**Robotic laser cladding cell for worn shafts and rolls**

**Who and why**
- Repair shops scrap large shafts for a few millimetres of wear. This cell turns the shaft while a robot melts metal powder onto it with a laser.
- Three shops will try our first cells. The first must ship in eight months, so no tool may take over ten weeks.

**The work**
- 150 to 700 mm across, up to 3,000 mm long and 3,000 kg, with its centre of mass up to 20 mm off axis
- Any speed up to 180 r/min
- Loaded by overhead crane
- Some rolls of 420 mm and over have no centre hole, so their free end needs support
- Heat lengthens the work by up to 3 mm; it must be neither bent nor dropped

**The head**
- Reaches the full length and tilts into shoulders
- End to end in 4 s; returns to a point within 0.2 mm
- Payload 25 kg on an ISO 9409-1-63-4-M6 flange

**Fits with**
- Fibre laser to 6 kW, QBH plug; cooling water at 4 bar; argon
- 380 V, 50 Hz three-phase, at most 20,150 W
- Laser, chiller, powder feeder and control cabinets stand apart
- A laser-proof room with two-channel door switches

**Limits**
- 6,400 x 3,000 mm of floor, 2,200 mm high with the robot parked, without fibre and hoses
- 6,900 kg, without the separate units
- Concrete floor, M16 anchors

**Use**
- Two shifts a day, among metal powder and hot spatter
- Overspray is caught under the work; two people empty it without tools
- Our own fitters can change any motor or gearbox at the customer's

**Business**
- 30 cells a year
- Build cost at most EUR 160,000, without the separate units

## Design

**What the work demands**

- Weight: 3,000 kg is 29.4 kN, so 14.7 kN at each end.
- Turning: 29.4 kN × 20 mm off axis = 590 N m.
- Centre: a 60° point under 14.7 kN is pushed back with 14.7 × tan 30° = 8.5 kN.
- Heat: 3 m of steel, 80 K warmer, grows 2.9 mm.

**Reaching 3 m of shaft under a crane**

1. *A six-axis arm on a floor track behind a lathe-style bed.* A gantry would stand in the crane's way. From a fixed base at mid-length, the work's ends lie √(1,500² + 1,275²) = 1,970 mm away. The arm reaches 1,831 mm to its wrist centre, so the head would come to the ends far out and about 50° aslant, with little freedom left for shoulders that face outward. With 3,000 mm of track, every band of the work lies square ahead.

2. *We build the arm from castings and bought reducers.* A complete bought arm saves design work, but our fitters must be able to open every joint.

**Long frames without a long planer**

3. *Bed and track are welded from S235, each in two sections.* A cast bed needs a 5 m pattern, which 30 a year don't repay. A one-piece weldment needs a planer of that length. The bed's halves are 2.44 m long, the track's 1.93 and 2.41 m. Eight M20 bolts and two dowels join each pair.

4. *The bed has 25 mm walls on eight feet, 1,420 mm apart.* Half the work and the 690 kg tailstock put 21.5 kN at the middle of an outer span. The two walls alone sag 0.15 mm, or 0.22 mm in the middle span with the whole work on the 310 kg rest; floor and deck reduce that.

5. *Hardened C45 ways carry the tailstock.* The rear one guides it, through a shoe with a bronze gib. Two ties hold the track to the bed.

**Turning three tonnes**

6. *The spindle runs in a 395 x 525 mm rotary table bearing.* At 200 r/min its races pass at π × 0.462 × 200/60 = 4.8 m/s, which is no duty for a slow slewing ring. The drive's pinion works inside an 80-tooth ring gear, within the bearing's bore. The price is a spindle with no through bore.

**Holding work that grows**

7. *A hydraulic quill, not a screw.* A screw would bend the growing shaft. An 80 mm bore gives 20 kN at 40 bar, where its relieving reducer is capped; reducer and accumulator let it yield. With 4.5 kN of drag, the thrust reaches 24.5 kN; at 63 bar it would reach 36 kN, too near the 38 kN that the locks hold. A pressure switch stops the work below 35 bar, where drag can leave 17.6 − 4.5 = 13.1 kN; work 20 mm off axis needs up to (14.7 + 3.9) × tan 30° = 10.7 kN.

8. *Two spring locks hold the tailstock.* Each pulls a T key up against the deck with 80 kN. Two keys and two pads give four friction faces: 4 × 80 × 0.12 = 38 kN. Hand bolts could be forgotten; these springs hold without power.

9. *A rest carries rolls without a centre hole.* Three roller pairs cover 380 to 800 mm. One screw with right and left threads keeps them centred. Near the work's middle the rest can bear the whole weight; the worst roller then takes 29.4/2 × 253/145 = 25.6 kN on two needle bearings rated 51 kN static each. Their dynamic 36 kN gives (36/12.8)^(10/3) = 31 million turns, only 360 h at 180 r/min: larger bearings must be worked out before release.

**Each axis: need against drive**

Link masses are estimates.

| Axis | Need | Rated |
|---|---|---|
| Spindle | 590 N m | 48 N m × 16 × 0.9 = 690 N m |
| Track | 450 kg × 7 m/s² = 3.2 kN | 3.3 kN; 8.2 at peak, for a run-up of 0.14 s |
| J1 | about 180 kg m² at full stretch | 1,100 N m; the 2,700 peak gives 15 rad/s² |
| J2 | 111 kg m at full stretch, 1,090 N m | 12 × 121 × 0.85 = 1,230 N m |
| J3 | 42 kg m, 410 N m | 570 N m |
| J4, J5 | 25 kg at 0.21 m, 52 N m | 71 and 61 N m |
| J6 | 25 kg at 0.13 m, 32 N m | 50 N m |
| Tailstock | 1,000 kg with rest × friction 0.2 = 2 kN | 2.4 kN |
| Quill | 10.7 kN with imbalance | 20 − 4.5 = 15.5 kN |

J2's twelve M12 screws hold 12 × 60 kN × 0.15 × 58 mm = 6,300 N m by friction, twice the servo's peak. Each reducer brings its own main bearing.

**Keeping powder and spatter out**

10. *Three lift-off trays* lie on the ways. Bellows cover the track's rails for up to 900 mm on each side of the carriage, wipers clean the ways, and brass plugs fill the way screws' holes.

11. *The nozzle is copper with a water groove.* At 2 l/min, 600 W warms the water by about 4 K. An X-Y mount centres it on the beam.

**Making, at 30 a year**

- Frames: laser-cut plate and sawn sections, welded and stress relieved, with 4 mm milled off the bed's and track's seats. Deck and ways' seats are then ground over the bolted bed, the one cut that needs a machine of its full length.
- Covers: laser-cut, folded DC01, 2 or 3 mm thick.
- Arm base and turret: sand-cast iron, for a heavy, stiff foot. Lower arm, elbow, forearm and wrist housing: sand-cast A356. Their walls have draft, and machining is kept to seats, holes and a few openings.
- Eight arm covers: printed from PA12 powder, so no moulds.
- Quill, rollers, nozzle: turned.
- Bought: servos with brakes and absolute encoders, reducers, spindle bearing, chuck, rails, racks, hydraulics, optics, chains.

**Cables and stopping**

- A closed chain of 150 x 60 mm feeds the carriage, one of 60 x 40 mm the tailstock.
- Arm cables rise through J1's bore. Those for J3 to J6 follow a 25 mm conduit to the elbow; J5's and J6's go on through J4, and J6's through J5.
- Fibre and hoses are laid on site.
- The limit switch trips 10 mm past the track's range; the buffer stands 150 mm further. From 1 m/s, 50 ms of delay and 7 m/s² take about 120 mm.
- Stop buttons and room doors act through two channels.

**Assembly and service**

1. Join and grind the bed; fit ways and rack; level it.
2. Join the track, tie it to the bed.
3. Bolt on the headstock, aim its spindle at the tail centre (the tailstock is set on the ways for this, then taken off), dowel it; add cover and chuck.
4. Slide rest and tailstock on from the bed's right end.
5. Fit rails, carriage and track drive.
6. Build the arm upward: reducer, servo, cover; then the head.
7. Fit chains, cables, skirts and trays.
8. Test stops and interlocks; calibrate the tool point.

J5's servo lies inside the forearm, so the wrist comes off first.

**Check against the brief**

The trays, pans, catch, rail covers and shields still to be worked out below are not in the model that follows; all must be made before its release.

- Work size: partly met. Swing over the rest is 816 mm; centre to chuck face is up to 3,333 mm. The jaws grip 90 to 580 mm, where only 100 mm of each is still in the chuck, a reach that its maker must confirm; for up to 700 mm a second, reversed set comes with the chuck, its grip to be tested. Without it, a thicker roll would need a journal to hold it by. Work under 380 mm can't use the rest; a 150 mm shaft, 3 m long, sags 0.28 mm between its ends.
- 3,000 kg, 20 mm off axis: torque met up to about 109 r/min, 590 of 690 N m; above that the servo's 7.5 kW limits it. The live centre's rating for 14.7 kN of weight and, at 109 r/min, 3,000 × 0.02 × 11.4² / 2 = 3.9 kN of imbalance, with 24.5 kN of thrust, the most that the quill gives, is to be confirmed.
- 180 r/min: met for balanced work, 200. Missed for 3,000 kg at 20 mm off axis: 3,000 × 0.02 × 18.85² = 21 kN would shake the bed, so such work must turn slower. The controller is still to be programmed to read the imbalance from the torque of a slow first turn and cap the speed; will that do for the shops?
- Crane loading: met; the arm parks over the bed, so it must first be turned aside, along the track, where it stays over 900 mm from the work's axis.
- No centre hole, from 420 mm: met by the rest, from 380, but for its bearings' life. A key switch waives the tail centre for such work, with the quill right back and once the operator has confirmed that the rest is clamped.
- Growth of 3 mm: the quill's 120 mm of stroke is ample, a 150 mm shaft buckles only at 5,700 kN, and the locks hold 38 kN against the quill's 20 + 4.5 = 24.5 kN, a factor of 1.5; to be tested on an oily deck.
- Full length: met by travel, but for up to 92 mm inside the jaws, which needs the work turned round, and the band on the rest's rollers, which needs the rest moved. Shoulders close to chuck and centre: to be tested. The controller keeps the arm off the cable box's stand.
- End to end in 4 s: met, 3 m at 1 m/s + 0.14 s = about 3.1 s.
- Return within 0.2 mm: to be tested.
- Payload 25 kg: met with its centre of mass within 210 mm of the wrist's centre and 130 mm of J6's axis.
- Flange, QBH, water, argon, anchors: met, with four M6 on 63 mm, a 6 kW socket, 2.3 MPa in the nozzle's jacket at 4 bar, a gas port and 17.5 mm holes. Door switches: wired to the separate cabinet, so to be tested on site.
- Power: to be tested. Motors add up to 19,880 W, 24 V loads to 240 W; losses come on top, so the axes must not all run at full load together. The controller must yet be set up to cap the cell's draw at 20,150 W.
- Floor: met, 5,790 x 2,713 mm with the carriage at its left end and a jaw fully open. Height parked: met, 1,984 mm.
- Mass: estimated at 6,120 kg; to be weighed.
- Overspray: partly missed. Trays cover 2,394 mm; the first 619 mm beside the chuck falls on the deck. With 3,000 mm work the rest takes the right tray's place. Still to be worked out, and not in the model: a fourth tray beside the chuck, clear of the open jaws; shorter ones that lap over each other beside the rest, whose place shifts with the work's length; and a catch for the rest itself.
- Two people, no tools: partly missed. No tools are needed, and a tray weighs about 40 kg without powder, but whoever takes its rear handle has only about 260 mm to stand in, between the bed's cable trough and the track. Loose pans, small and light enough to lift out from the front, are still to be worked out; the model has none.
- Service by our fitters: to be tested. J1's gearbox is the slowest, as the whole arm must be lifted off the carriage to reach its screws from below.
- Two shifts among powder and hot spatter: to be tested. Up to 2.4 m of rail lies bare beyond the bellows, and PA12 melts at about 180 °C; longer rail covers and metal shields at the wrist are not in the model yet.
- Eight months: to be tested. The sand-casting patterns are the slowest tools; the foundry must still confirm ten weeks for them.
- Cost: not costed; the parts list must first be priced against the EUR 160,000. Welded frames in halves, sand castings and printed covers serve it.

design.py (build123d, millimetres) builds the pieces and their assembly, and ends with product, the parts list, where each made piece names the folder of its shop programs. Its other words: bodies: what moves as one, the first standing still; joins: how the copies of a body hold; joints: a tree, each at 0 in the pose drawn; stops: copies that meet at the end of a range; loops: pins that close a linkage; couples: gears, screws, belts and cables; followers: pushed along until they touch; cables: drawn only; order: each copy with the way it comes from, and how far; show: about six seconds of the product at work; stands: false if it is held, hung or bolted down; mounted: what a wall, door or bench holds; slings: cloth or cord fast to two bodies; carries: the load of its use; yearly: how many are made in a year; spec: the ratings, loads, sizes and flows of such a product; drives: what moves each axis; tools: tool points with their payload. Part 1 of 7:

FILE: design.py
"""Robotic laser cladding cell: lathe-style bed, floor track and six-axis arm.

x runs along the bed from the chuck's face, y to the rear, z up from the floor.
"""

import math
from bisect import bisect
from functools import cache
from itertools import accumulate
from typing import NamedTuple

from build123d import *


PLATE, SHEET, BAND = 25, 2, 3  # thickness of frame plate, covers and dark bands
CENTRE_HEIGHT = 1160
# Bed, track, headstock and tailstock are welded, straightened and stress relieved at 600 C.
# Bed and track are each two sections, welded with their joint plates clamped face to face, so that each goes on the mill in one set-up
SKIM, GRIND = 4, 0.5  # milled off a section's seats; ground off the deck once it is screwed on, and off the headstock's sole
# Every edge of sheet and plate is broken with the hand grinder after cutting, and again after milling or grinding.
EDGE_BREAK = 0.2  # drawn on the panels, lids, skirts, bands, trays, troughs, track ends and bed floors only
JOINT_GAP = 1  # walls, floors and pads end so far short of a joint

# Bed
BED_MIDDLE, BED_HALF_LENGTH, BED_HALF_WIDTH = 1700, 2440, 435
BED_BOTTOM, WALL_TOP, WAY_TOP, DECK_TOP = 135, 350, 395, 420
WAY_Y = (405, 440)
WAY_SCREW_PITCH, WAY_PLUG = 244, (18, 4)  # the plugs' diameter and thickness
DECK_FRONT, DECK_REAR, SLOT_Y, SLOT_WIDTH = 402, 391, 147, 22
DECK_UNDER, DECK_SCREWS_Y = DECK_TOP + GRIND - PLATE, (60, 230, 350)
POCKET_X, POCKET_Y, POCKET_D = -1350, 275, 120
RIB_PITCH, RIB_NOTCH = 480, (104, 48)
BED_FEET_X, BED_FEET_Y, FOOT_POCKET = (-2130, -710, 710, 2130), 358, (70, 100)  # a pocket's half length, and its height
LIFT_X, LIFT_Z, LIFT_D, LIFT_OPENING = 1520, 245, 90, 120
SKIRT_SEAMS, SKIRT_LINE = (-1943, 2006), 290
BED_TROUGH_Y, BED_TROUGH_TOP, BED_BRACKETS_X = (500, 650), 400, (-2300, -1220, -140, 140, 1220, 2300)
FOOT_SIZE, FOOT_THICKNESS, STUD_TOP, STUD_LENGTH, NUT_HEIGHT = 200, 12, 192, 180, 21.5

# Headstock
HEAD_BASE_X, HEAD_BASE_HALF_WIDTH = (-735, -225), 422
HEAD_FACE_X, HEAD_BOX_REAR, HEAD_BOX_HALF_WIDTH, HEAD_BOX_TOP = -263, -720, 330, 1440
HEAD_END_X, HEAD_TOP, HEAD_TOP_HALF_WIDTH, HEAD_FOOT = -923, 1478, 398, 410
HEAD_BAND_X, BAND_WIDTH, LEAN = -166, 88, 4.2
HEAD_LID, HEAD_DOOR = ((-826, -390), (-345, 345)), ((-352, 352), (596, 1291))
HEAD_BUTTONS_X, HEAD_BUTTON_Z = (-618, -524, -430), 1230
HEAD_DUCT_X, HEAD_DUCT_Z, HEAD_DUCT_Y, DUCT_LID_Z = (-535, -410), (715, 805), (510, 600), (405, 690)
CHUCK_D, CHUCK_THICKNESS, CHUCK_BACK, CHUCK_BORE = 780, 125, -180, 210
# The spindle turns in a rotary table bearing 395 x 525 x 65, which is good for 1,600 r/min on grease.
RING_BORE, RING_SPLIT, RING_D, RING_HEIGHTS, RING_CIRCLES, RING_HOLES = 395, 462, 525, (65, 42.5), (415, 505), 48  # inner ring, then outer
RING_SEAT_DEPTH, RING_RELIEF, FLANGE_D, CHUCK_REGISTER, REGISTER_DEPTH = 2, (385, 470), 436, 250, 2.5
JAW_WIDTH, JAW_INNER, JAW_RANGE = 75, 60, (-15, 230)
MODULE, RING_TEETH, PINION_TEETH, GEAR_WIDTH = 4, 80, 20, 50
PINION_OFFSET = MODULE * (RING_TEETH - PINION_TEETH) / 2
DRIVE_PLATE, PINION_SPAN = 20, (56, 94)

# Tailstock, from the face of its front cheek
TAIL_X, TAIL_TRAVEL = 3520, 2300
TAIL_BASE_X, TAIL_BASE_HALF_WIDTH, TAIL_BASE_Z = (-70, 590), 470, (445, 470)
CHEEK_HALF_WIDTH, CHEEK_SHOULDER, CHEEK_ARCH = 255, 1095, 124
REAR_CHEEK_X, BARREL_END, BARREL_D = 375, 410, 200
QUILL_D, QUILL_SPAN, QUILL_RANGE, QUILL_KEY_X = 160, (-95, 295), (-70, 50), 120
QUILL_WIPER, OIL_RING, OIL_RINGS_X, BREATHER_X = (170, 7), (163, 5), (45, 200), 360  # seat and grooves: diameter and width
MORSE_D, MORSE_LENGTH, MORSE_TAPER, CENTRE_TIP = 63.35, 182, 19.18, -237  # Morse 6
TAIL_COVER_X, TAIL_HALF_WIDTH, TAIL_COVER_Z = (15, 1090), 328, (455, 1296)
FRONT_TAB = (14, 5)  # half width, thickness
TAIL_LID, TAIL_HATCH, DUCT_PLATE = ((551, 925), (-290, 290)), ((630, 975), (495, 676)), ((265, 552), (535, 735))
TAIL_BUTTONS_X, TAIL_BUTTON_Z, GAUGE_X, GAUGE_Z = (195, 317), 1090, 700, 1050
TAIL_DUCT_X, TAIL_DUCT_TOP, TAIL_LUG_X = (440, 540), 722, 300
TAIL_MOTOR_X, TAIL_PINION_D, TAIL_SHAFT, SHELF = 260, 48, (20, 18), 12  # the shaft, and the pinion's seat on it
TAIL_HUB, TRACK_HUB, END_WASHER = (36, 12), (48, 14), (34, 8)  # of the rack pinions: diameter and length
SHOE_X, SHOE_TOP, SHOE_PLAY, GUIDE_Y, GUIDE_LIP, GIB = (-70, 560), 447, 0.025, (393, 455), 15, 5
OIL_X, OIL_Z, OIL_GROOVE, WIPER = 380, 408, (6, 1.5), 5
LOCK_X, LOCK_PAD, LOCK_GAP, LOCK_ROD, ROD_THREAD = 100, (80, 45), 0.2, 36, (24, 28)
KEY_HALF, KEY_CORNER, KEY_FOOT, KEY_HEAD = (65, 21), 8, 28, (421, 468)
TAIL_STOP_X, T_NUT = 250, 28
TONGUE, KEY_LIFT = SLOT_WIDTH - 0.6, 1.5  # the rear way guides the tailstock, and the keys run free in the ground slots
TOW_PIN, TOW_PIN_D, TOW_STROKE = (-38, -260), 12, 15  # dropped into the rest's tongue, it takes the rest along

# Support rest
REST_X, REST_HALF_LENGTH, REST_BASE_HALF_LENGTH, REST_PLATE = 3238, 142, 180, 20
REST_TOP, REST_HALF_WIDTH, REST_SCREW_Z = 725, 510, 655  # its guides leave a swing of 816
SUPPORT_Y, SUPPORT_TOP, SUPPORT_GAP, SUPPORT_PLATE, SUPPORT_FOOT = (293, 485), 1037, 100, 12, 15
NUT_Y, REST_BEARING_Y, SUPPORT_RANGE, REST_LEAD, REST_CLAMP_X = 355, 430, (-270, 20), 6, 162
# Under the rated work each nut pulls 32 kN: the screw takes 210 N m, 96 MPa in its square, and each nut's spigot 65 MPa.
REST_SCREW_D, REST_JOURNAL, REST_SQUARE, NUT_LENGTH, NUT_SPIGOT = 36, 28, 22, 100, 25
REST_COVER_HALF, REST_COVER_Y, COVER_SPACER = 48, 505, 16
REST_TONGUE, GUIDE_TONGUE = 30, SLOT_WIDTH - 0.06  # half width of the one that the tow pin takes; width of the clamp bars' in their slots
LIP_WIDTH, LIP_THICKNESS, LIP_PLAY = 10, 12, 0.3
ROLLERS, ROLLER_D = ((430, 1015), (378, 960), (322, 900)), 56  # they carry work of 380 to 450, 450 to 620 and 620 to 800 mm
ROLLER_HALF, AXLE_D, AXLE_LENGTH, NEEDLE_D, NEEDLE_LENGTH = 49.5, 25, 120, 37, 30  # RNA 6904

# Trays
TRAYS_X, TRAY_HALF_LENGTH, TRAY_HALF_WIDTH, TRAY_SHEET = (1016, 1816, 2616), 397, 436, 3
TRAY_FLOOR, TRAY_KNEE, TRAY_RIM, HANDLE_Z, HANDLE_WIDTH = 445, 487, 556, 525, 380

# Track
TRACK_Y, TRACK_HALF_LENGTH, TRACK_HALF_WIDTH, END_PLATE, END_PLATE_TOP = 1365, 2168, 450, 12, 389
BEAM_Z, RAIL_Y, RAIL_PAD, RAIL_WIDTH, RAIL_SCREW_PITCH = (103, 243), 400, 20, 34, 80
RAIL_BASE = BEAM_Z[1] + RAIL_PAD - SKIM
CROSS_X, CROSS_Z, TIES_X, TIE_Z = (-1870, -1060, 0, 1060, 1870), (113, 233), (-1060, 1060), 190
TRACK_FEET_X, TRACK_FEET_Y, LUG_Z = (-2090, 0, 2090), 492, (110, 118)
TRACK_JOINT_X, JOINT_HALF_WIDTH = -240, 510  # under the bellows
RACK_X, RACK_SCREW_PITCH, PINION_Y, TRACK_PINION_D = (-1520, 1950), 125, 270, 64
# The switch meets a dog 10 mm past each end of the range, and the buffer stands 150 mm further: relay and brake stop the carriage in 120 mm.
TRACK_RANGE, STOP_X, STOP_FOOT, BUFFER_Z, DOG_X = (-100, 2900), 1915, 10, 278, 1550
DOG_TAIL = 185  # holds the switch on from there until the buffer is squeezed flat
TROUGH_X, TROUGH_Y, TROUGH_Z, TROUGH_BRACKETS_X = (-2160, 360), (550, 740), (200, 285), (-1850, -950, 200)
HOOD_X, HOOD_TOP = (-40, 60), 443
CHAIN_Y = (570, 720)

# Carriage
CARRIAGE_X, CARRIAGE_HALF_LENGTH, CARRIAGE_Z, BLOCK_X, RISER = 250, 430, (304, 326), 370, 15
BLOCK_TOP, BLOCK_HALF_WIDTH = RAIL_BASE + 48, 50
STRIKERS_X, TRACK_MOTOR_X, SWITCH_X = (280, 180), 235, 50  # right and left
MOTOR_PLATE_HALF, JACK_X, JACK_Y = (102, 74), (90, 115), 318
BELLOWS_LENGTH, PLEATS, BELLOWS_Z = 900, 18, (292, 368)
BELLOWS_SHUT, BELLOWS_SKIN, PLEAT_DEPTH, BELLOWS_ARM, BELLOWS_ARM_Y = 120, 2, 20, 20, 330
BOX_X, BOX_Y, BOX_Z, BOX_FLOOR = (-325, -100), (305, 743), (752, 960), (780, 790)
BOARD_SIZE, BOARD_HOLES, BOARD_SPACER = (100, 70), (45, 30), 6

# Arm
ARM_X, ARM_Y, BASE_SIZE, BASE_FOOT, BASE_BOLTS, BASE_HEIGHT = 150, 1275, 343, 30, 300, 195
SHOULDER_OUT, SHOULDER_UP, LOWER_LINK, ELBOW_UP, FOREARM_LINK, WRIST_LINK = 75, 425, 840, 215, 890, 90
TABLE_Z, SHOULDER_WALL, SHOULDER_R = (229, 268), (-75, -30), 125
J1_MODULE, J1_TEETH, J1_GEAR_Z, J1_ROOM, J1_TUBE, J1_SEAL = 1.5, (25, 125), (243, 251.5), (196, 253), 48, (62, 8)
J1_O_RING, J1_O_GROOVE = 2, (223.4, 1.5)  # its cord; its groove's diameter and depth, round the reducer's spigot
J1_MOTOR_AT = (J1_MODULE * sum(J1_TEETH) / 2 * math.cos(math.radians(45)),) * 2
ELBOW_FACE, ELBOW_END, ELBOW_HALF, J3_COVER_END = -48, 58, 84, 159
BARREL_SPAN, BARREL_R, J4_MOTOR_AT, J4_MOTOR_TILT = (130, 275), 106, (108, 215, -45), 15  # ahead of J3
FOREARM_END, J5_MOTOR_X, J5_FACE, WRIST_OUTER, WRIST_STEP = 675, -83, -68, -100, 790
J5_MOTOR_BACK, J5_OFFSET, J5_MOTOR_TILT = 210, 20, 5  # the offset is the hypoid pair's
WRIST_CABLE, WRIST_BOLT_AT, FOREARM_END_WALL = ((-90, -FOREARM_END, 41), (-106, -WRIST_STEP, 32)), (-108.5, 48), 22
PINION_BORE, RETAINER_BORE, PINION_FLANGE, BALL_SPAN, NEEDLE_SPAN, CARTRIDGE_END = 35, 32, (8, 12), (34, 47), (144, 158), 58  # from the J4 or J5 servo's face
J5_TIPS, J5_NEEDLE, J5_BALL = 17.5, (18, 24), (20, 37)  # the pinion goes teeth first through both bearings and the nut
RETAINER_GAP = 0.3  # under the J5 retainer's flange, so that its screws clamp the bearing
RETAINER_FLANGE = tuple(z - RETAINER_GAP for z in PINION_FLANGE)
OUTPUT_PILOT = 4  # its height
DIAMOND_LAND, DIAMOND_FLANK = 0.15, 30  # of a diamond pin: a land's width as a share of the head's diameter, and the flanks' angle
CONDUIT_D, CONDUIT_CLIPS = 25, ((-244, 105, 95), (-220, 104, 700))  # from J2
CLIP_EYE, ELBOW_ENTRY_D = (28, 17), 30
HEAD_AHEAD, HEAD_TILT, HEAD_ROLL = 265, 21, 13
HEAD_BODY_Y, HEAD_BODY_Z, HEAD_PLATE, WINDOW_Z, NOZZLE_Z = (-30, 50), (-82, 122), 25, -45, (-270, -195)
HEAD_PANELS_Z, BODY_SCREWS_Z, MOUNT_Z, POWDER_Z, POWDER_FOCUS = (25, 70), (-66, 100), -102, -234, 22
BEAM_BORES, GAS_Z = ((6, 0), (8, 7), (12, 20)), -55  # diameter and height above the tip: a 3 mm spot's cone clears each by 0.8
JACKET_Z, JACKET_BORE, WATER_GROOVE = (-227, -195.5), 34, (24, -218, -204)

# Outer bodies of the cast links and the hood: along, across from and to, high from and to, fullness, parting
LOWER_ARM_ROWS = [(-118, -118, 118, 138, 230, 4, 160), (10, -118, 118, 138, 230, 4, 160), (135, -62, 150, 138, 228, 4, 160),
                  (215, -14, 174, 138, 228, 4, 160), (345, 22, 195, 129, 226, 4, 160), (480, 32, 192, 121, 221, 4, 160),
                  (600, 18, 170, 112, 213, 4, 160), (715, -28, 132, 88, 199, 4, 160), (830, -86, 88, 78, 182, 4, 160), (927, -87, 87, 78, 182, 4, 160)]
FOREARM_ROWS = [(297, -72, 72, -72, 72, 2, 0), (317, -72, 72, -72, 72, 2.2, 0), (360, -110, 66, -68, 68, 4.5, 0), (400, -120, 62, -66, 66, 5, 0),
                (545, -122, 44, -64, 64, 5, 0), (625, -122, 2, -62, 62, 5, 0), (FOREARM_END, -122, -20, -62, 62, 5, 0)]
FOREARM_CORE = (2, 2.2, 4.8, 5.7, 5.7, 5.2, 5)  # its fullness at each row: squarer than the skin in the middle, so that the corners there are as thin as the wall
WRIST_ROWS = [(FOREARM_END, -61, 61, 22, 121, 5, 86), (700, -61, 61, 24, 121, 5, 86), (745, -64, 64, 50, 120, 5, 86), (785, -70, 70, 66, 119, 6, 86),
              (880, -80, 80, 66, 106, 6, 86), (970, -80, 80, 66, 106, 6, 86)]
HOOD_ROWS = [(-30, -128, 150, -150, 140, 2.6, 0), (60, -126, 168, -150, 146, 3, 0), (150, -118, 168, -150, 142, 3.2, 0), (222, -108, 150, -140, 128, 3, 0)]


class Servo(NamedTuple):
    """An AC servo with brake and absolute encoder."""
    frame: float
    circle: float
    pilot: float
    pilot_length: float
    screw: int
    length: float
    shaft: float
    shaft_length: float
    watts: int
    top_speed: int
    kg: float


class Reducer(NamedTuple):
    """A joint's reducer with its main bearing and seal: z = 0 on the housing's face, the output toward +z."""
    flange: float
    height: float
    spigot: float
    depth: float
    output: float
    face: float
    collar: tuple
    hub: float
    bore: float
    pilot: float
    ratio: int


class Chain(NamedTuple):
    """A cable chain of closed links. Its pins run from x = fixed along way at height low, round the loop, and back at height high to x = tow."""
    name: str
    pitch: float
    depth: float
    y: tuple
    low: float
    high: float
    fixed: float
    tow: float
    way: int
    links: int
    still: int
    bend: float


MAIN_CHAIN = Chain("Main", 125, 60, tuple(TRACK_Y + y for y in CHAIN_Y), TROUGH_Z[0] + BAND + 32, BOX_FLOOR[1] + 30, 1790, CARRIAGE_X + BOX_X[0] - 20, -1, 26, 4, 29)
TAIL_CHAIN = Chain("Tail", 91, 40, (585, 645), WALL_TOP + SHEET + 22, TAIL_DUCT_TOP - SHEET - 20, 1915, TAIL_X + TAIL_DUCT_X[1] + 15, 1, 31, 10, 35)
SERVO_180 = Servo(180, 200, 114.3, 3, 12, 330, 35, 70, 7500, 3500, 36)
SERVO_130 = Servo(130, 145, 110, 5, 8, 200, 22, 50, 2500, 4500, 10)
SERVO_J1 = SERVO_130._replace(shaft_length=24)
SERVO_100 = Servo(100, 115, 95, 3, 6, 160, 19, 40, 2000, 5000, 5.6)
SERVO_60 = Servo(60, 70, 50, 3, 5, 110, 14, 28, 400, 6000, 1.6)
J1_REDUCER = Reducer(262, 32, 218, 12, 190, 34, (16, 28), 170, 42, 70, 110)
J2_REDUCER = Reducer(222, 23, 190, 48, 160, 25, (4, 18), 150, 35, 58, 121)
J3_REDUCER = Reducer(160, 20, 132, 40, 110, 22, (4, 16), 100, 32, 58, 105)
J4_REDUCER = Reducer(160, 20, 132, 90, 110, 22, (4, 16), 90, 50, 56, 70)
J5_REDUCER = Reducer(130, 8, 100, 30, 62, 11, (-3, 4), 60, 20, 28, 60)
J6_REDUCER = Reducer(130, 15, 88, 24, 80, 18, (3, 11), 44, 23, 40, 50)
SPINDLE_GEARBOX, TRACK_GEARBOX = (170, 40, 4), (144, 25, 10)  # length, output shaft, ratio

PITCH = {3: 0.5, 4: 0.7, 5: 0.8, 6: 1, 8: 1.25, 10: 1.5, 12: 1.75, 16: 2, 20: 2.5, 24: 3}
CLEARANCE = {3: 3.4, 4: 4.5, 5: 5.5, 6: 6.6, 8: 9, 10: 11, 12: 13.5, 16: 17.5, 20: 22, 24: 26, 4.2: 4.8}
CAP_HEAD = {3: 5.5, 4: 7, 5: 8.5, 6: 10, 8: 13, 10: 16, 12: 18, 16: 24, 20: 30}
WASHERS = {8: (8.4, 16, 1.6), 10: (10.5, 20, 2), 12: (13, 24, 2.5), 20: (21, 37, 3)}  # bore, outside, thickness
HEAVY_WASHERS = {10: (10.5, 25, 4), 12: (13, 30, 6)}  # DIN 7349
CAP, BUTTON, FLAT, TAPPING, GRUB = "ISO4762", "ISO7380", "ISO10642", "TAPPING", "ISO4026"
X, Y, Z, CUT, KEEP = Vector(1, 0, 0), Vector(0, 1, 0), Vector(0, 0, 1), Mode.SUBTRACT, Mode.INTERSECT
HERE, SIDES, DRAFT = Location(), (-1, 1), 1.5


# ---------------------------------------------------------------- features

def tan(degrees):
    return math.tan(math.radians(degrees))


def about(half, middle=0):
    return (middle - half, middle + half)


def inset(span, by):
    return (span[0] + by, span[1] - by)


def mid(span):
    return (span[0] + span[1]) / 2


def facing(point, way, x_dir=None):
    """A place whose z points along way."""
    return Location(Plane(origin=point, z_dir=way, x_dir=x_dir or (Y if abs(Vector(way).X) > 0.9 else X)))


def ring(d, count, z=0, start=0, way=Z):
    """Places on a bolt circle about z."""
    return [Rot(0, 0, start + 360 * k / count) * facing((d / 2, 0, z), way) for k in range(count)]


def outline(points):
    """A face through (u, v) or (u, v, corner radius)."""
    corners = [Vector(p[0], p[1]) for p in points]
    arcs = []
    for k, point in enumerate(points):
        here, radius = corners[k], point[2] if len(point) > 2 else 0
        back, on = (corners[k - 1] - here).normalized(), (corners[(k + 1) % len(points)] - here).normalized()
        half = math.radians(back.get_angle(on)) / 2
        reach = radius / math.tan(half)
        crown = here + (back + on).normalized() * (radius / math.sin(half) - radius) if radius else None
        arcs.append((here + back * reach, crown, here + on * reach))
    edges = []
    for (start, crown, end), following in zip(arcs, arcs[1:] + arcs[:1]):
        if crown is not None:
            edges.append(Edge.make_three_point_arc(start, crown, end))
        if (following[0] - end).length > 1e-6:
            edges.append(Edge.make_line(end, following[0]))
    return Face(Wire(edges))


def rectangle(u, v, r=0):
    return [(u[0], v[0], r), (u[1], v[0], r), (u[1], v[1], r), (u[0], v[1], r)]


def mirrored(half):
    """A closed outline from its half at positive u."""
    return [*half, *((-p[0], *p[1:]) for p in reversed(half) if p[0])]


def bent(points, t):
    """The section of sheet whose outside runs through (u, v, outside radius), the metal lying to the left."""
    ways = [(Vector(*b[:2]) - Vector(*a[:2])).normalized() for a, b in zip(points, points[1:])]
    inner = []
    for point, before, after in zip(points, ways[:1] + ways, ways + ways[-1:]):
        shift = Z.cross(before + after) * (t / (1 + before.dot(after)))
        radius = point[2] - math.copysign(t, before.cross(after).Z) if len(point) > 2 else 0
        inner.append((point[0] + shift.X, point[1] + shift.Y, radius))
    return [*points, *reversed(inner)]


def across(axis, at):
    """The sketch plane across an axis: (y, z) across x, (x, z) across y, (x, y) across z."""
    return Plane.YZ.offset(at) if axis == X else Plane.XZ.offset(-at) if axis == Y else Plane.XY.offset(at)


def slab(axis, span, points, mode=Mode.ADD, at=HERE):
    """Extrudes an outline along an axis."""
    extrude(at * (across(axis, span[0]) * outline(points)), span[1] - span[0], dir=Plane(at).from_local_coords(axis) - at.position, mode=mode)


def block(x, y, z, mode=Mode.ADD, r=0):
    slab(Z, z, rectangle(x, y, r), mode)


def rods(axis, span, d, centres=((0, 0),), mode=Mode.ADD):
    """Extrudes circles along an axis."""
    extrude([across(axis, span[0]) * Pos(*centre) * Face(Wire.make_circle(d / 2)) for centre in centres], span[1] - span[0], dir=axis, mode=mode)


def drafted(axis, parting, end, points, mode=Mode.ADD, angle=DRAFT):
    """Extrudes a convex outline from a mould's parting, with draft."""
    shrink = abs(end - parting) * tan(angle)
    turn = sum(a[0] * b[1] - b[0] * a[1] for a, b in zip(points, points[1:] + points[:1]))
    points = points if turn > 0 else points[::-1]
    smaller = bent([p[:2] for p in (points[-1], *points, points[0])], shrink)[len(points) + 3:-1][::-1]
    smaller = [(*q[:2], p[2] - shrink if len(p) > 2 and p[2] else 0) for p, q in zip(points, smaller)]
    loft([across(axis, parting) * outline(points), across(axis, end) * outline(smaller)], ruled=True, mode=mode)


def turned(profile, places=(HERE,), mode=Mode.ADD):
    """Revolves (radius, z) about z, at each place."""
    solid = Solid.revolve(Plane.XZ * outline(profile), 360, Axis.Z)
    add([place * solid for place in places], mode=mode)


def steps(*spans, bore=0):
    """A turned profile from (diameter, z from, z to), in rising z."""
    return [(bore / 2, spans[0][1]), *((d / 2, z) for d, *ends in spans for z in ends), (bore / 2, spans[-1][2])]


def tapped(size, length, pitch=None):
    """The profile of a blind tapped hole that goes down from z = 0."""
    pitch = pitch or PITCH[size]
    core, depth = (size - pitch) / 2, length + 2 * pitch
    return [(0, 0), (size / 2, 0), (size / 2, -length), (core, -length), (core, -depth), (0, -depth - 0.6 * core)]


def flange(at, start, end, angle, shape, t):
    """Bends a flange up from the line start to end of the flat at `at`, and gives the flange's own place."""
    length = math.dist(start, end)
    root = at * Pos(*start) * Rot(0, 0, math.degrees(math.atan2(end[1] - start[1], end[0] - start[0])))
    add(root * Solid.revolve(Plane.XZ * outline(rectangle((0, length), (0, t))), angle, Axis((0, 0, 2 * t), (1, 0, 0))))
    place = root * Pos(0, 0, 2 * t) * Rot(angle, 0, 0) * Pos(0, 0, -2 * t)
    slab(Z, (0, t), shape, at=place)
    return place


def break_edges(t, size, above=0):
    """Chamfers the cut edges of sheet so thick from this height up, on both sides, but for its round holes."""
    if size:
        rims = [edge for face in faces() if all(abs(edge.length - t) > 0.05 for edge in face.edges()) for edge in face.edges()]
        chamfer([edge for edge in rims if rims.count(edge) == 1 and edge.center().Z > above and not edge.is_closed], size)


def teeth(count, tip, root, backlash):
    """An involute wheel's face, with a tooth on +x."""
    pitch = MODULE * count / 2
    base = pitch * math.cos(math.radians(20))
    roll = lambda r: math.sqrt(max((r / base) ** 2 - 1, 0)) - math.acos(min(base / r, 1))
    half = lambda r: math.pi / 2 / count - backlash / 2 / pitch + roll(pitch) - roll(r)
    spot = lambda r, angle: Vector(r * math.cos(angle), r * math.sin(angle))
    start = max(root, base)
    radii, edges = (start, (start + tip) / 2, tip), []
    for k in range(count):
        angle, following = 2 * math.pi * k / count, 2 * math.pi * (k + 1) / count
        rise, fall = [spot(r, angle - half(r)) for r in radii], [spot(r, angle + half(r)) for r in radii[::-1]]
        gap = [fall[-1], spot(start, following - half(start))]
        edges += [Edge.make_three_point_arc(*rise), Edge.make_line(rise[-1], fall[0]), Edge.make_three_point_arc(*fall)]
        if root < base:
            floor = [(*tuple(spot(root, turn))[:2], 0.45 * MODULE) for turn in (angle + 1.04 * half(start), following - 1.04 * half(start))]
            edges += outline([tuple(gap[0])[:2], *floor, tuple(gap[1])[:2]]).edges().sort_by_distance((0, 0, 0))[:-1]
        else:
            edges.append(Edge.make_line(*gap))
    return Face(Wire(edges))


def section(x, y0, y1, z0, z1, n, parting, slope):
    """A link's outline across X: n is 2 for an ellipse, 6 nearly square; both halves lean in from the parting."""
    y, half, edges = (y0 + y1) / 2, (y1 - y0) / 2, []
    for high in (z1 - parting, z0 - parting):
        lean = min(slope * abs(high), 0.6 * half)
        turns = [k * math.pi / 400 for k in range(401)]
        rise = [abs(math.sin(t)) ** (2 / n) if 0 < k < 400 else 0 for k, t in enumerate(turns)]
        fine = [Vector(x, y + (half - lean * r) * math.copysign(abs(math.cos(t)) ** (2 / n), math.cos(t)), parting + high * r) for t, r in zip(turns, rise)]
        run = [0, *accumulate((b - a).length for a, b in zip(fine, fine[1:]))]
        spots = [(bisect(run, s := run[-1] * k / 12) - 1, s) for k in range(1, 12)]
        points = [fine[0], *(fine[i] + (fine[i + 1] - fine[i]) * ((s - run[i]) / (run[i + 1] - run[i])) for i, s in spots), fine[-1]]
        ways = [Vector(0, -lean, way * high).normalized() * (run[-1] / 12) for way in (1, -1)]
        edges.append(Edge.make_spline(points, ways, parameters=list(range(13)), scale=False))
    return Wire(edges)


def rounded(row, depth, how):
    """Rows that close an end over depth: a "barrel" about Z, or "flat" with a rounded edge."""
    x, y0, y1, z0, z1, n, parting = row
    y, rows = (y0 + y1) / 2, []
    for f in (0.12, 0.2, 0.3, 0.4, 0.5, 0.6, 0.7, 0.8, 0.87, 0.93, 0.97, 0.99, 1):
        fy, fz = (f, 1 - (1 - f) ** 4 * 1.3) if how == "barrel" else (1, 1)
        edge = abs(depth) * (1 - f) * (how == "flat")
        rows.append((x + depth * (1 - math.sqrt(1 - f * f)), y + (y0 - y) * fy + edge, y + (y1 - y) * fy - edge,
                     parting + (z0 - parting) * fz + edge, parting + (z1 - parting) * fz - edge, n, parting))
    return rows


def even(rows):
    """Rows at even steps, on curves that pass through the given ones and never overshoot."""
    gaps = [math.hypot(b[0] - a[0], max(abs(v - u) for u, v in zip(a[1:5], b[1:5]))) for a, b in zip(rows, rows[1:])]
    rates = [[(v - u) / h for u, v in zip(a, b)] for a, b, h in zip(rows, rows[1:], gaps)]
    slopes = [rates[0], *([2 * p * q / (p + q) if p * q > 0 else 0 for p, q in zip(a, b)] for a, b in zip(rates, rates[1:])), rates[-1]]
    laid, count = [], min(max(round(sum(gaps) / 15), 20), 40)
    for i in range(count):
        s, k = i * sum(gaps) / (count - 1), 0
        while k < len(gaps) - 1 and s > gaps[k]:
            s, k = s - gaps[k], k + 1
        t, h = s / gaps[k], gaps[k]
        laid.append([(1 + 2 * t) * (1 - t) ** 2 * a + t * (1 - t) ** 2 * h * p + t * t * (3 - 2 * t) * b + t * t * (t - 1) * h * q
                     for a, b, p, q in zip(rows[k], rows[k + 1], slopes[k], slopes[k + 1])])
    return laid


def body(rows, at, wall=0, start=None, end=None, draft=DRAFT):
    """A smooth solid through rows along X of the plane `at`; with wall, the room inside it. start, end: (depth, how) closes that end."""
    if wall:
        near = [(rows[max(k - 1, 0)], rows[min(k + 1, len(rows) - 1)]) for k in range(len(rows))]
        rows = [(r[0], *(r[i] + wall * math.hypot(1, (b[i] - a[i]) / (b[0] - a[0])) * (1 if i % 2 else -1) for i in range(1, 5)), *r[5:]) for r, (a, b) in zip(rows, near)]
    for way, how in ((1, start), (-1, end)):
        first, *rest = rows[::way]
        first = (first[0] + way * (wall if how else -bool(wall)), *first[1:])
        rows = ((rounded(first, way * max(how[0] - wall, 1), how[1]) if how else [first]) + rest)[::way]
    rows = even(rows)
    near = [(rows[max(k - 1, 0)], rows[min(k + 1, len(rows) - 1)]) for k in range(len(rows))]
    steep = [min(math.hypot(1, max(abs(b[1] - a[1]), abs(b[2] - a[2])) / (b[0] - a[0])), 4) for a, b in near]
    return Solid.make_loft([at * section(*row, tan(draft) * s) for row, s in zip(rows, steep)])


# ---------------------------------------------------------------- screws

@cache
def make_screw(standard, size, length):
    r = size / 2
    if standard == CAP:
        head, top = [(r, 0), (CAP_HEAD[size] / 2, 0), (CAP_HEAD[size] / 2, 0.9 * size), (0.445 * CAP_HEAD[size], size)], size
    elif standard == BUTTON:
        rim = (1.9 if size < 6 else 1.75) * r
        head, top = [(r, 0), (rim, 0), (rim, 0.1 * size), (0.75 * rim, 0.38 * size), (0.45 * rim, 0.55 * size)], 0.55 * size
    elif standard == TAPPING:
        head, top = [(r, 0), (4, 0), (4, 2), (2.6, 3.5)], 3.5
    elif standard == FLAT:
        head, top = [(r, -0.62 * size), (1.12 * size, 0)], 0
    else:
        head, top = [(r, 0)], 0
    tip = [(0.4, -length), (r, 3.4 - length)] if standard == TAPPING else [(r - 0.5, -length), (r, 0.5 - length)]
    with BuildPart() as screw:
        turned([(0, -length), *tip, *head, (0, top)])
        with BuildSketch(Plane.XY.offset(top)):
            RegularPolygon((0.45 if standard == CAP else 0.32) * size, 6)
        extrude(amount=-0.45 * size, mode=CUT)
    return screw.part


SCREWS = {}  # those on the spindle, the carriage and the arm go in with thread locker; those of the reducers are of class 10.9


class Screws:
    """Like screws in one or more frames. A place lies under the head, its z out of the work; grip is what the screw clamps; piece names a screw that serves other joints too."""

    def __init__(self, name, standard, size, length, grip, frames, places, piece=None):
        self.standard, self.size, self.length, self.grip, self.places = standard, size, length, grip, places
        self.frames, self.piece = frames if isinstance(frames, list) else [frames], piece or name
        self.taken = sum(len(other.names) for other in SCREWS.values() if other.piece == self.piece)
        self.names = [f"{self.piece}-{self.taken + k + 1}" for k in range(len(self.placed()))]
        SCREWS[name] = self

    def placed(self):
        return [frame * place for frame in self.frames for place in self.places]

    def copies(self):
        return [place * make_screw(self.standard, self.size, self.length) for place in self.placed()]

    def seen_from(self, frame):
        return self.places if frame is None else [frame.inverse() * place for place in self.placed()]

    def clear(self, frame=None, sunk=0):
        """Cuts the clearance holes, with their countersinks or with counterbores so deep."""
        r, foot = CLEARANCE[self.size] / 2, -self.grip - 0.5 * (self.grip < 5)
        if self.standard == FLAT:
            mouth = [(r, r - 1.12 * self.size), (1.12 * self.size + 1, 1), (0, 1)]
        elif sunk:
            seat = CAP_HEAD[self.size] / 2 + (0.5 if self.size < 8 else 1)
            mouth = [(r, 0), (seat, 0), (seat, sunk), (0, sunk)]
        else:
            mouth = [(r, 0.5), (0, 0.5)]
        turned([(0, foot), (r, foot), *mouth], self.seen_from(frame), CUT)

    def tap(self, frame=None, through=0):
        """Cuts the tapped holes: blind, or through so thick a wall."""
        size = 3.2 if self.standard == TAPPING else self.size
        hole = steps((size, -through - 0.5, 0.5)) if through else tapped(size, math.ceil(self.length - self.grip + 1.5 * PITCH[size]))
        turned(hole, [place * Pos(0, 0, -self.grip) for place in self.seen_from(frame)], CUT)

    def threads(self, frame=None):
        """The tapped holes as a bought piece lists them."""
        ends = [[list((place * Pos(0, 0, -z)).position) for z in (self.grip, self.length + PITCH[self.size])] for place in self.seen_from(frame)]
        return [{"male": False, "d": self.size, "pitch": PITCH[self.size], "from": a, "to": b} for a, b in ends]


@cache
def make_pin(d, length):
    r, lead = d / 2, d / 10
    with BuildPart() as pin:
        turned([(0, 0), (r - lead, 0), (r, lead), (r, length - lead), (r - lead, length), (0, length)])
    return pin.part


@cache
def make_diamond_pin(d, length, head):
    """Half of it is a round shank; the wider head stops on its shoulder, and is relieved to two lands, toward +y and -y."""
    r, lead, land, shoulder = head / 2, head / 10, DIAMOND_LAND * head / 2, length / 2
    with BuildPart() as pin:
        turned([(0, 0), (d / 2 - lead, 0), (d / 2, lead), (d / 2, shoulder), (r, shoulder), (r, length - lead), (r - lead, length), (0, length)])
        for side in (HERE, HALF_TURN):
            slab(Z, (shoulder, length), [(land, r), (land + r * tan(DIAMOND_FLANK), 0), (land, -r), (head, -r), (head, r)], CUT, side)
    return pin.part


DOWELS = {}  # each kind, with the joints that it serves


class Dowels:
    """Like dowels. A place lies on the joint's face: the pin is pressed so deep into the piece behind it, and the piece ahead slips over it. diamond: the diameter of a diamond pin's head."""

    def __init__(self, name, d, length, depth, frame, places, diamond=0):
        self.d, self.length, self.depth, self.frame, self.places, self.diamond = d, length, depth, frame, places, diamond
        self.tight, self.easy = round(d - 0.02, 2), round((diamond or d) + 0.03, 2)
        taken = sum(len(pins.places) for pins in DOWELS.setdefault(name, []))
        self.names = [f"{name}-{taken + k + 1}" for k in range(len(places))]
        DOWELS[name].append(self)

    def copies(self):
        pin = make_diamond_pin(self.d, self.length, self.diamond) if self.diamond else make_pin(self.d, self.length)
        return [self.frame * place * Pos(0, 0, -self.depth) * pin for place in self.places]

    def ream(self, frame, d, depth, turn):
        places = [frame.inverse() * self.frame * place * turn for place in self.places]
        turned([(0, 0.5), (d / 2, 0.5), (d / 2, -depth), (0, -depth - d / 2 / tan(70))], places, CUT)

    def seat(self, frame, through=0):
        """Cuts the tight holes: blind, or through so thick a wall."""
        self.ream(frame, self.tight, through or self.depth + 1, HERE)

    def slip(self, frame, through=0):
        self.ream(frame, self.easy, through or self.length - self.depth + 2, Rot(180, 0, 0))


def grid(xs, ys, z, way=Z):
    return [facing((x, y, z), way) for x in xs for y in ys]


def on_sides(xs, half_width, zs):
    return [facing((x, side * half_width, z), Y * side) for side in SIDES for x in xs for z in zs]


# ---------------------------------------------------------------- frames

HALF_TURN, ALONG_BED = Rot(0, 0, 180), facing((0, 0, CENTRE_HEIGHT), X)
BED, TAIL, REST, TRACK = Pos(BED_MIDDLE, 0, 0), Pos(TAIL_X, 0, 0), Pos(REST_X, 0, 0), Pos(BED_MIDDLE, TRACK_Y, 0)
QUILL, CARRIAGE, TRAYS = TAIL * ALONG_BED, Pos(CARRIAGE_X, TRACK_Y, 0), [Pos(x, 0, 0) for x in TRAYS_X]
SUPPORTS = [REST, REST * HALF_TURN]
SPINDLE_DRIVE = facing((HEAD_FACE_X - PLATE - DRIVE_PLATE, 0, CENTRE_HEIGHT - PINION_OFFSET), X)
SPINDLE_MOTOR = SPINDLE_DRIVE * Pos(0, 0, -SPINDLE_GEARBOX[0])
TRACK_DRIVE = CARRIAGE * facing((TRACK_MOTOR_X, PINION_Y, CARRIAGE_Z[1] + DRIVE_PLATE), -Z, -X)
TRACK_MOTOR = TRACK_DRIVE * Pos(0, 0, -TRACK_GEARBOX[0])
TAIL_DRIVE = TAIL * Pos(TAIL_MOTOR_X, SLOT_Y, TAIL_BASE_Z[1])
BOARD = CARRIAGE * Pos(BOX_X[1] - 70, 525, BOX_FLOOR[1] + BOARD_SPACER)
ARM = Pos(ARM_X, ARM_Y, CARRIAGE_Z[1] + RISER)
SHOULDER = ARM * Pos(0, -SHOULDER_OUT, SHOULDER_UP)
ELBOW = SHOULDER * Pos(0, 0, LOWER_LINK)
FOREARM = ELBOW * Pos(0, 0, ELBOW_UP)
WRIST = FOREARM * Pos(0, -FOREARM_LINK, 0)
J1, J2, J3 = ARM * facing((0, 0, TABLE_Z[0]), -Z), SHOULDER * facing((SHOULDER_WALL[0], 0, 0), -X), ELBOW * facing((ELBOW_FACE, 0, 0), -X)
J4, J5 = FOREARM * facing((0, -BARREL_SPAN[1], 0), -Y), WRIST * facing((J5_FACE, 0, 0), X)
J6 = WRIST * facing((0, J6_REDUCER.face - WRIST_LINK, 0), -Y)
J1_MOTOR = ARM * facing((*J1_MOTOR_AT, TABLE_Z[1]), -Z, -Y)
J2_MOTOR, J3_MOTOR, J6_MOTOR = (joint * Pos(0, 0, -gear.depth) * Rot(0, 0, plug) for joint, gear, plug in ((J2, J2_REDUCER, 90), (J3, J3_REDUCER, 180), (J6, J6_REDUCER, 180)))
J4_MOTOR = FOREARM * Rot(0, J4_MOTOR_TILT, 0) * facing((J4_MOTOR_AT[0], -J4_MOTOR_AT[1], J4_MOTOR_AT[2]), -X)
J5_MOTOR = WRIST * Rot(-J5_MOTOR_TILT, 0, 0) * facing((J5_MOTOR_X, J5_MOTOR_BACK, J5_OFFSET), -Y, Z)
TOOL = WRIST * Pos(0, -WRIST_LINK, 0) * Rot(0, HEAD_ROLL, 0) * facing((0, 0, 0), -Y)
HEAD = WRIST * Pos(0, -WRIST_LINK - HEAD_AHEAD, 0) * Rot(0, HEAD_ROLL, 0) * Rot(-HEAD_TILT, 0, 0)


# ---------------------------------------------------------------- bed and feet

BED_X, WALL_Y = about(BED_HALF_LENGTH), (BED_HALF_WIDTH - PLATE, BED_HALF_WIDTH)
BED_SPANS, BED_SECTIONS = ((BED_X[0], -JOINT_GAP), (JOINT_GAP, BED_X[1])), (BED * HALF_TURN, BED)  # left and right
RIBS_X = sorted(side * (PLATE / 2 + RIB_PITCH * k) for side in SIDES for k in range(6))
BAYS_X = sorted(side * (PLATE / 2 + RIB_PITCH * (k + 0.5)) for side in SIDES for k in range(5))
RIBS, STOP_RIB = [BED * Pos(x, 0, 0) for x in RIBS_X], 3  # the ribs are whole up to the one that stops the rest
SKIRT_Y = (-BED_HALF_WIDTH - SHEET, -BED_HALF_WIDTH)
TAIL_RACK_Y = SLOT_Y - TAIL_PINION_D / 2
BED_FEET = [BED * Pos(x, side * BED_FEET_Y, 0) for x in BED_FEET_X for side in SIDES]
TRACK_FEET = [TRACK * Pos(x, side * TRACK_FEET_Y, 0) for x in TRACK_FEET_X for side in SIDES]
BED_HALVES = [BED * Pos(x, 0, 0) for x in about(BED_HALF_LENGTH / 2)]
HEAD_KEEPER = facing((-283, WAY_Y[1], 375), Y)
TAIL_KEEPER = TAIL * facing((90, GUIDE_Y[1], 420), Y, -X)
TRAY_KEEPER = facing((0, WAY_Y[1], 420), Y, -X)
KEEPER_HOLES = grid(about(35), [0], 12)

BED_JOINT_BOLTS = Screws("Bed joint bolt", CAP, 20, 45, PLATE, list(BED_SECTIONS), [facing((PLATE, y, z), X) for y in (60, 350) for z in (200, 320)], "Frame bolt")
BED_JOINT_DOWELS = Dowels("Dowel", 10, 40, 20, BED, [facing((0, y, 260), X) for y in about(215)])  # reamed through both ribs once the seats are in line
# The deck's strips lie on the milled ribs, set by gauges in their slots. Headstock, trays, rest and tailstock cover the screws
DECK_SCREWS = Screws("Deck screw", FLAT, 12, 45, DECK_TOP - 0.3 - DECK_UNDER, BED, [
    Pos(x, side * y, DECK_TOP - 0.3) for x in RIBS_X for side in SIDES for y in DECK_SCREWS_Y if abs(x - POCKET_X) > RIB_PITCH / 2 and (abs(x) > PLATE or x * side > 0)])
WAY_SUNK = GUIDE_LIP + 1  # the heads bear below the hardened zone, and a plug lies over each
WAY_SCREWS = Screws("Way screw", CAP, 10, 45, WAY_TOP - WAY_SUNK - WALL_TOP, BED_HALVES, grid([WAY_SCREW_PITCH * (k + 0.5) for k in range(-5, 5)], about(mid(WALL_Y)), WAY_TOP - WAY_SUNK))
WAY_PINS_X = about(4 * WAY_SCREW_PITCH)  # the rear way is set straight on its screws' play; then the wall is reamed through its dowel holes
WAY_DOWELS = Dowels("Dowel", 10, 40, 19, BED, grid([x + half for half in about(BED_HALF_LENGTH / 2) for x in WAY_PINS_X], [mid(WALL_Y)], WALL_TOP))
WAY_PLUGS = [Pos(place.position.X, place.position.Y, WAY_TOP) for place in WAY_SCREWS.placed() + [BED * pin for pin in WAY_DOWELS.places]]
STRIP_SCREWS = Screws("Strip screw", BUTTON, 5, 12, 2 * SHEET, BED, [facing((x, SKIRT_Y[0] - SHEET, 320), -Y) for x in (-2380, -2060, -1680, -1380, -840, -280, 280, 840, 1380, 1680, 2060, 2380)])
SKIRT_SCREWS = Screws("Skirt screw", BUTTON, 5, 10, SHEET, BED, [facing((x, SKIRT_Y[0], 165), -Y) for x in (-2350, -1850, -1000, -340, 340, 1000, 1900, 2350)])
TROUGH_SCREWS = Screws("Trough screw", BUTTON, 6, 12, SHEET, BED, grid(BED_BRACKETS_X, [BED_TROUGH_Y[0] + 20], WALL_TOP + SHEET))
TAIL_RACK_SCREWS = Screws("Tail rack screw", CAP, 6, 25, 13, BED, grid([x + RIB_PITCH / 4 * (k - 1.5) for x in BAYS_X[4:] for k in range(4)][1:-2], [TAIL_RACK_Y - 10], DECK_UNDER - 13, -Z))
TAIL_RACK_PINS = Dowels("Rack pin", 6, 32, 12, BED, grid(BAYS_X[4:], [TAIL_RACK_Y - 10], DECK_UNDER, -Z))
HEAD_BOLTS = Screws("Headstock bolt", CAP, 20, 45, PLATE - GRIND, HERE, grid((-680, -490, -300), about(365), DECK_TOP + PLATE - GRIND))
HEAD_DOWELS = Dowels("Headstock dowel", 16, 45, 22, HERE, grid([-585], about(365), DECK_TOP))  # reamed once the spindle is aimed at the tail centre
TIE_SCREWS = Screws("Tie screw", CAP, 12, 35, END_PLATE, [BED * facing((x, BED_HALF_WIDTH, TIE_Z), Y) for x in TIES_X], grid(about(62), about(28), END_PLATE))
HEAD_KEEPER_SCREWS = Screws("Head keeper screw", CAP, 8, 25, 12, HEAD_KEEPER, KEEPER_HOLES, "Keeper screw")
TAIL_CHAIN_SCREWS = Screws("Tail chain screw", BUTTON, 5, 12, SHEET, HERE, grid([TAIL_CHAIN.fixed + 35], inset(TAIL_CHAIN.y, 18), WALL_TOP, -Z))


BED_SOCKET = BED * Pos(-BED_HALF_LENGTH + 50, mid(BED_TROUGH_Y), WALL_TOP + SHEET)
BED_SOCKET_SCREWS = Screws("Bed socket screw", BUTTON, 5, 12, SHEET, BED_SOCKET, grid([0], about(40), -SHEET, -Z))


EARTH_LUG = 1.5  # the paint is left off under each lug
BED_EARTH = facing((-680, BED_HALF_WIDTH, 300), Y, -X)
BED_EARTH_SCREW = Screws("Bed earth screw", CAP, 8, 16, EARTH_LUG, BED_EARTH, grid([0], [0], EARTH_LUG), "Earth screw")


def make_earth_lug():
    with BuildPart() as lug:
        block((-8, 28), about(8), (0, EARTH_LUG), r=7)
        block((12, 28), about(4), (0, 6))
        rods(Z, (0, EARTH_LUG), 8.4, mode=CUT)
    return lug.part


def make_bed_socket():
    with BuildPart() as socket:
        block(about(30), about(62), (0, 42), r=5)
        BED_SOCKET_SCREWS.tap()
    return socket.part


def bed_wall(span, y, stock):
    """A section's side wall with its foot pockets, lifting hole and the ways' threads."""
    block(span, y, (BED_BOTTOM, WALL_TOP + stock))
    for x in BED_FEET_X:
        slab(Y, y, rectangle(about(FOOT_POCKET[0], x), (BED_BOTTOM - 20, BED_BOTTOM + FOOT_POCKET[1]), 8), CUT)
    rods(Y, y, LIFT_D, [(x, LIFT_Z) for x in about(LIFT_X)], CUT)
    if not stock:
        WAY_SCREWS.tap(BED)


def make_bed_front(stock=0, span=BED_SPANS[1]):
    with BuildPart() as wall:
        bed_wall(span, (-WALL_Y[1], -WALL_Y[0]), stock)
        STRIP_SCREWS.tap()
        SKIRT_SCREWS.tap()
    return wall.part

def make_left_bed_front(stock=0):
    return make_bed_front(stock, BED_SPANS[0])


def make_bed_rear(stock=0, span=BED_SPANS[1]):
    with BuildPart() as wall:
        bed_wall(span, WALL_Y, stock)
        TIE_SCREWS.tap(BED, PLATE)
        BED_EARTH_SCREW.tap(BED)
        if not stock:
            WAY_DOWELS.seat(BED)
    return wall.part


def make_left_bed_rear(stock=0):
    return make_bed_rear(stock, BED_SPANS[0])


def make_bed_floor(edge=EDGE_BREAK):
    z = (BED_BOTTOM, BED_BOTTOM + PLATE)
    with BuildPart() as floor:
        block(BED_SPANS[1], about(WALL_Y[0]), z)
        for x in BAYS_X[5:]:
            block(about(140, x), about(170), z, CUT, 50)
        rods(Z, z, CLEARANCE[24], [(x, y) for x in BED_FEET_X[2:] for y in about(BED_FEET_Y)], CUT)
        rods(Z, z, PLATE, [(abs(place.position.X), math.copysign(place.position.Y, place.position.X)) for place in TAIL_RACK_SCREWS.places], CUT)  # for the key to the rack's screws
        break_edges(PLATE, edge)
    return floor.part


def make_foot_pocket():
    mouth, t = WALL_Y[0] - BED_FEET_Y, BAND
    with BuildPart() as pocket:
        slab(Z, (BED_BOTTOM + PLATE, BED_BOTTOM + FOOT_POCKET[1]), channel(about(FOOT_POCKET[0] + t), (-mouth, mouth), t))
    return pocket.part


def rib_plate(x, stock, notched):
    """A rib; its notches let the T-keys, the pinion and the rack pass."""
    slab(X, x, mirrored([(WALL_Y[0], BED_BOTTOM + PLATE), (WALL_Y[0], WALL_TOP - SKIM), (DECK_REAR - 2, WALL_TOP - SKIM), (DECK_REAR - 2, DECK_UNDER + stock)]))
    for y in about(SLOT_Y) if notched else ():
        slab(X, x, rectangle(about(RIB_NOTCH[0] / 2, y), (DECK_UNDER - RIB_NOTCH[1], DECK_TOP), 8), CUT)


def make_bed_rib(stock=0):
    with BuildPart() as rib:
        rib_plate(about(PLATE / 2), stock, False)
        if not stock:
            DECK_SCREWS.tap(RIBS[0])
    return rib.part


def make_notched_rib(stock=0):
    with BuildPart() as rib:
        rib_plate(about(PLATE / 2), stock, True)
        if not stock:
            DECK_SCREWS.tap(RIBS[-1])
    return rib.part


def joint_holes(frame, bolts, dowels):
    """A joint's two plates are alike: half of the bolts pass through each and screw into the other."""
    bolts.clear(frame)
    bolts.tap(frame, PLATE)
    rods(X, (0, PLATE), dowels.tight, [tuple(place.position)[1:] for place in dowels.places], CUT)


def make_joint_rib(stock=0):
    with BuildPart() as rib:
        rib_plate((0, PLATE), stock, True)
        if not stock:
            DECK_SCREWS.tap(BED)
            joint_holes(BED, BED_JOINT_BOLTS, BED_JOINT_DOWELS)
    return rib.part


def make_bed_web(stock=0):
    with BuildPart() as web:
        block(about((RIB_PITCH - PLATE) / 2), about(PLATE / 2), (BED_BOTTOM + PLATE, DECK_UNDER + stock))
        for x in about(BAYS_X[-2] - LIFT_X + LIFT_D):  # the lifting bars pass here
            slab(Y, about(PLATE), rectangle(about(1.5 * LIFT_D, x), about(LIFT_D / 2, LIFT_Z), LIFT_D / 2), CUT)
    return web.part


def deck_strip(y, pocket_y, stock):
    """With stock, as it is screwed on: its top and edges are ground in one set-up with the ways' seats, so that the slots run true to the ways."""
    block(BED_X, inset(y, -stock), (DECK_UNDER, DECK_TOP + stock))
    rods(Z, (DECK_UNDER, DECK_TOP + stock), POCKET_D, [(POCKET_X, pocket_y)], CUT)
    if not stock:
        DECK_SCREWS.clear()


def make_deck_middle(stock=0):
    with BuildPart() as deck:
        deck_strip(about(SLOT_Y - SLOT_WIDTH / 2), 0, stock)
        if not stock:
            TAIL_RACK_SCREWS.tap()
            TAIL_RACK_PINS.seat(BED)
    return deck.part


def make_deck_side(stock=0):
    with BuildPart() as deck:
        deck_strip((SLOT_Y + SLOT_WIDTH / 2, DECK_REAR), POCKET_Y, stock)
        if not stock:
            HEAD_BOLTS.tap(BED, PLATE)
            HEAD_DOWELS.seat(BED, PLATE)
    return deck.part


def make_deck_front(stock=0):
    with BuildPart() as deck:
        deck_strip((-DECK_FRONT, -SLOT_Y - SLOT_WIDTH / 2), -POCKET_Y, stock)
        if not stock:
            HEAD_BOLTS.tap(BED, PLATE)
            HEAD_DOWELS.seat(BED, PLATE)
    return deck.part


def make_deck_plug():
    with BuildPart() as plug:
        rods(Z, (0, 10), POCKET_D - 0.4)
    return plug.part


def make_front_way():  # each way is two lengths, butted under the trays, so that its counterbores can be milled
    with BuildPart() as way:
        block(about(BED_HALF_LENGTH / 2), (-WAY_Y[1], -WAY_Y[0]), (WALL_TOP, WAY_TOP))
        WAY_SCREWS.clear(sunk=WAY_SUNK)
    return way.part


def make_rear_way():  # its flanks guide the tailstock
    with BuildPart() as way:
        block(about(BED_HALF_LENGTH / 2), WAY_Y, (WALL_TOP, WAY_TOP))
        WAY_SCREWS.clear(sunk=WAY_SUNK)
        WAY_DOWELS.slip(BED_HALVES[0], WAY_TOP - WALL_TOP)
        rods(Z, (WAY_TOP - WAY_SUNK, WAY_TOP), WAY_PLUG[0], [(x, mid(WALL_Y)) for x in WAY_PINS_X], CUT)
        HEAD_KEEPER_SCREWS.tap(BED_HALVES[0])
    return way.part


def make_way_plug():  # set in epoxy and stoned flush, so that no powder lodges under the wipers
    d, thickness = WAY_PLUG
    with BuildPart() as plug:
        turned([(0, -thickness), (d / 2 - 0.5, -thickness), (d / 2 - 0.1, 1 - thickness), (d / 2 - 0.1, 0), (0, 0)])
    return plug.part


def make_tail_rack():  # module 2, drawn to its pitch line
    with BuildPart() as rack:
        block((-380, 2220), (TAIL_RACK_Y - 20, TAIL_RACK_Y), (DECK_UNDER - 20, DECK_UNDER))
        TAIL_RACK_SCREWS.clear(sunk=7)
        TAIL_RACK_PINS.slip(BED)
    return rack.part


def skirt(x):
    """A length of the front skirt, with its foot notches and lifting openings."""
    block(x, SKIRT_Y, (BED_BOTTOM, WALL_TOP - 2))
    for foot in BED_FEET_X:
        block(about(FOOT_POCKET[0], foot), SKIRT_Y, (BED_BOTTOM, BED_BOTTOM + 18), CUT)
    for hole in about(LIFT_X):
        slab(Y, SKIRT_Y, rectangle(about(LIFT_OPENING / 2, hole), (LIFT_Z - 65, DECK_TOP), LIFT_OPENING / 2), CUT)
    STRIP_SCREWS.clear()
    SKIRT_SCREWS.clear()
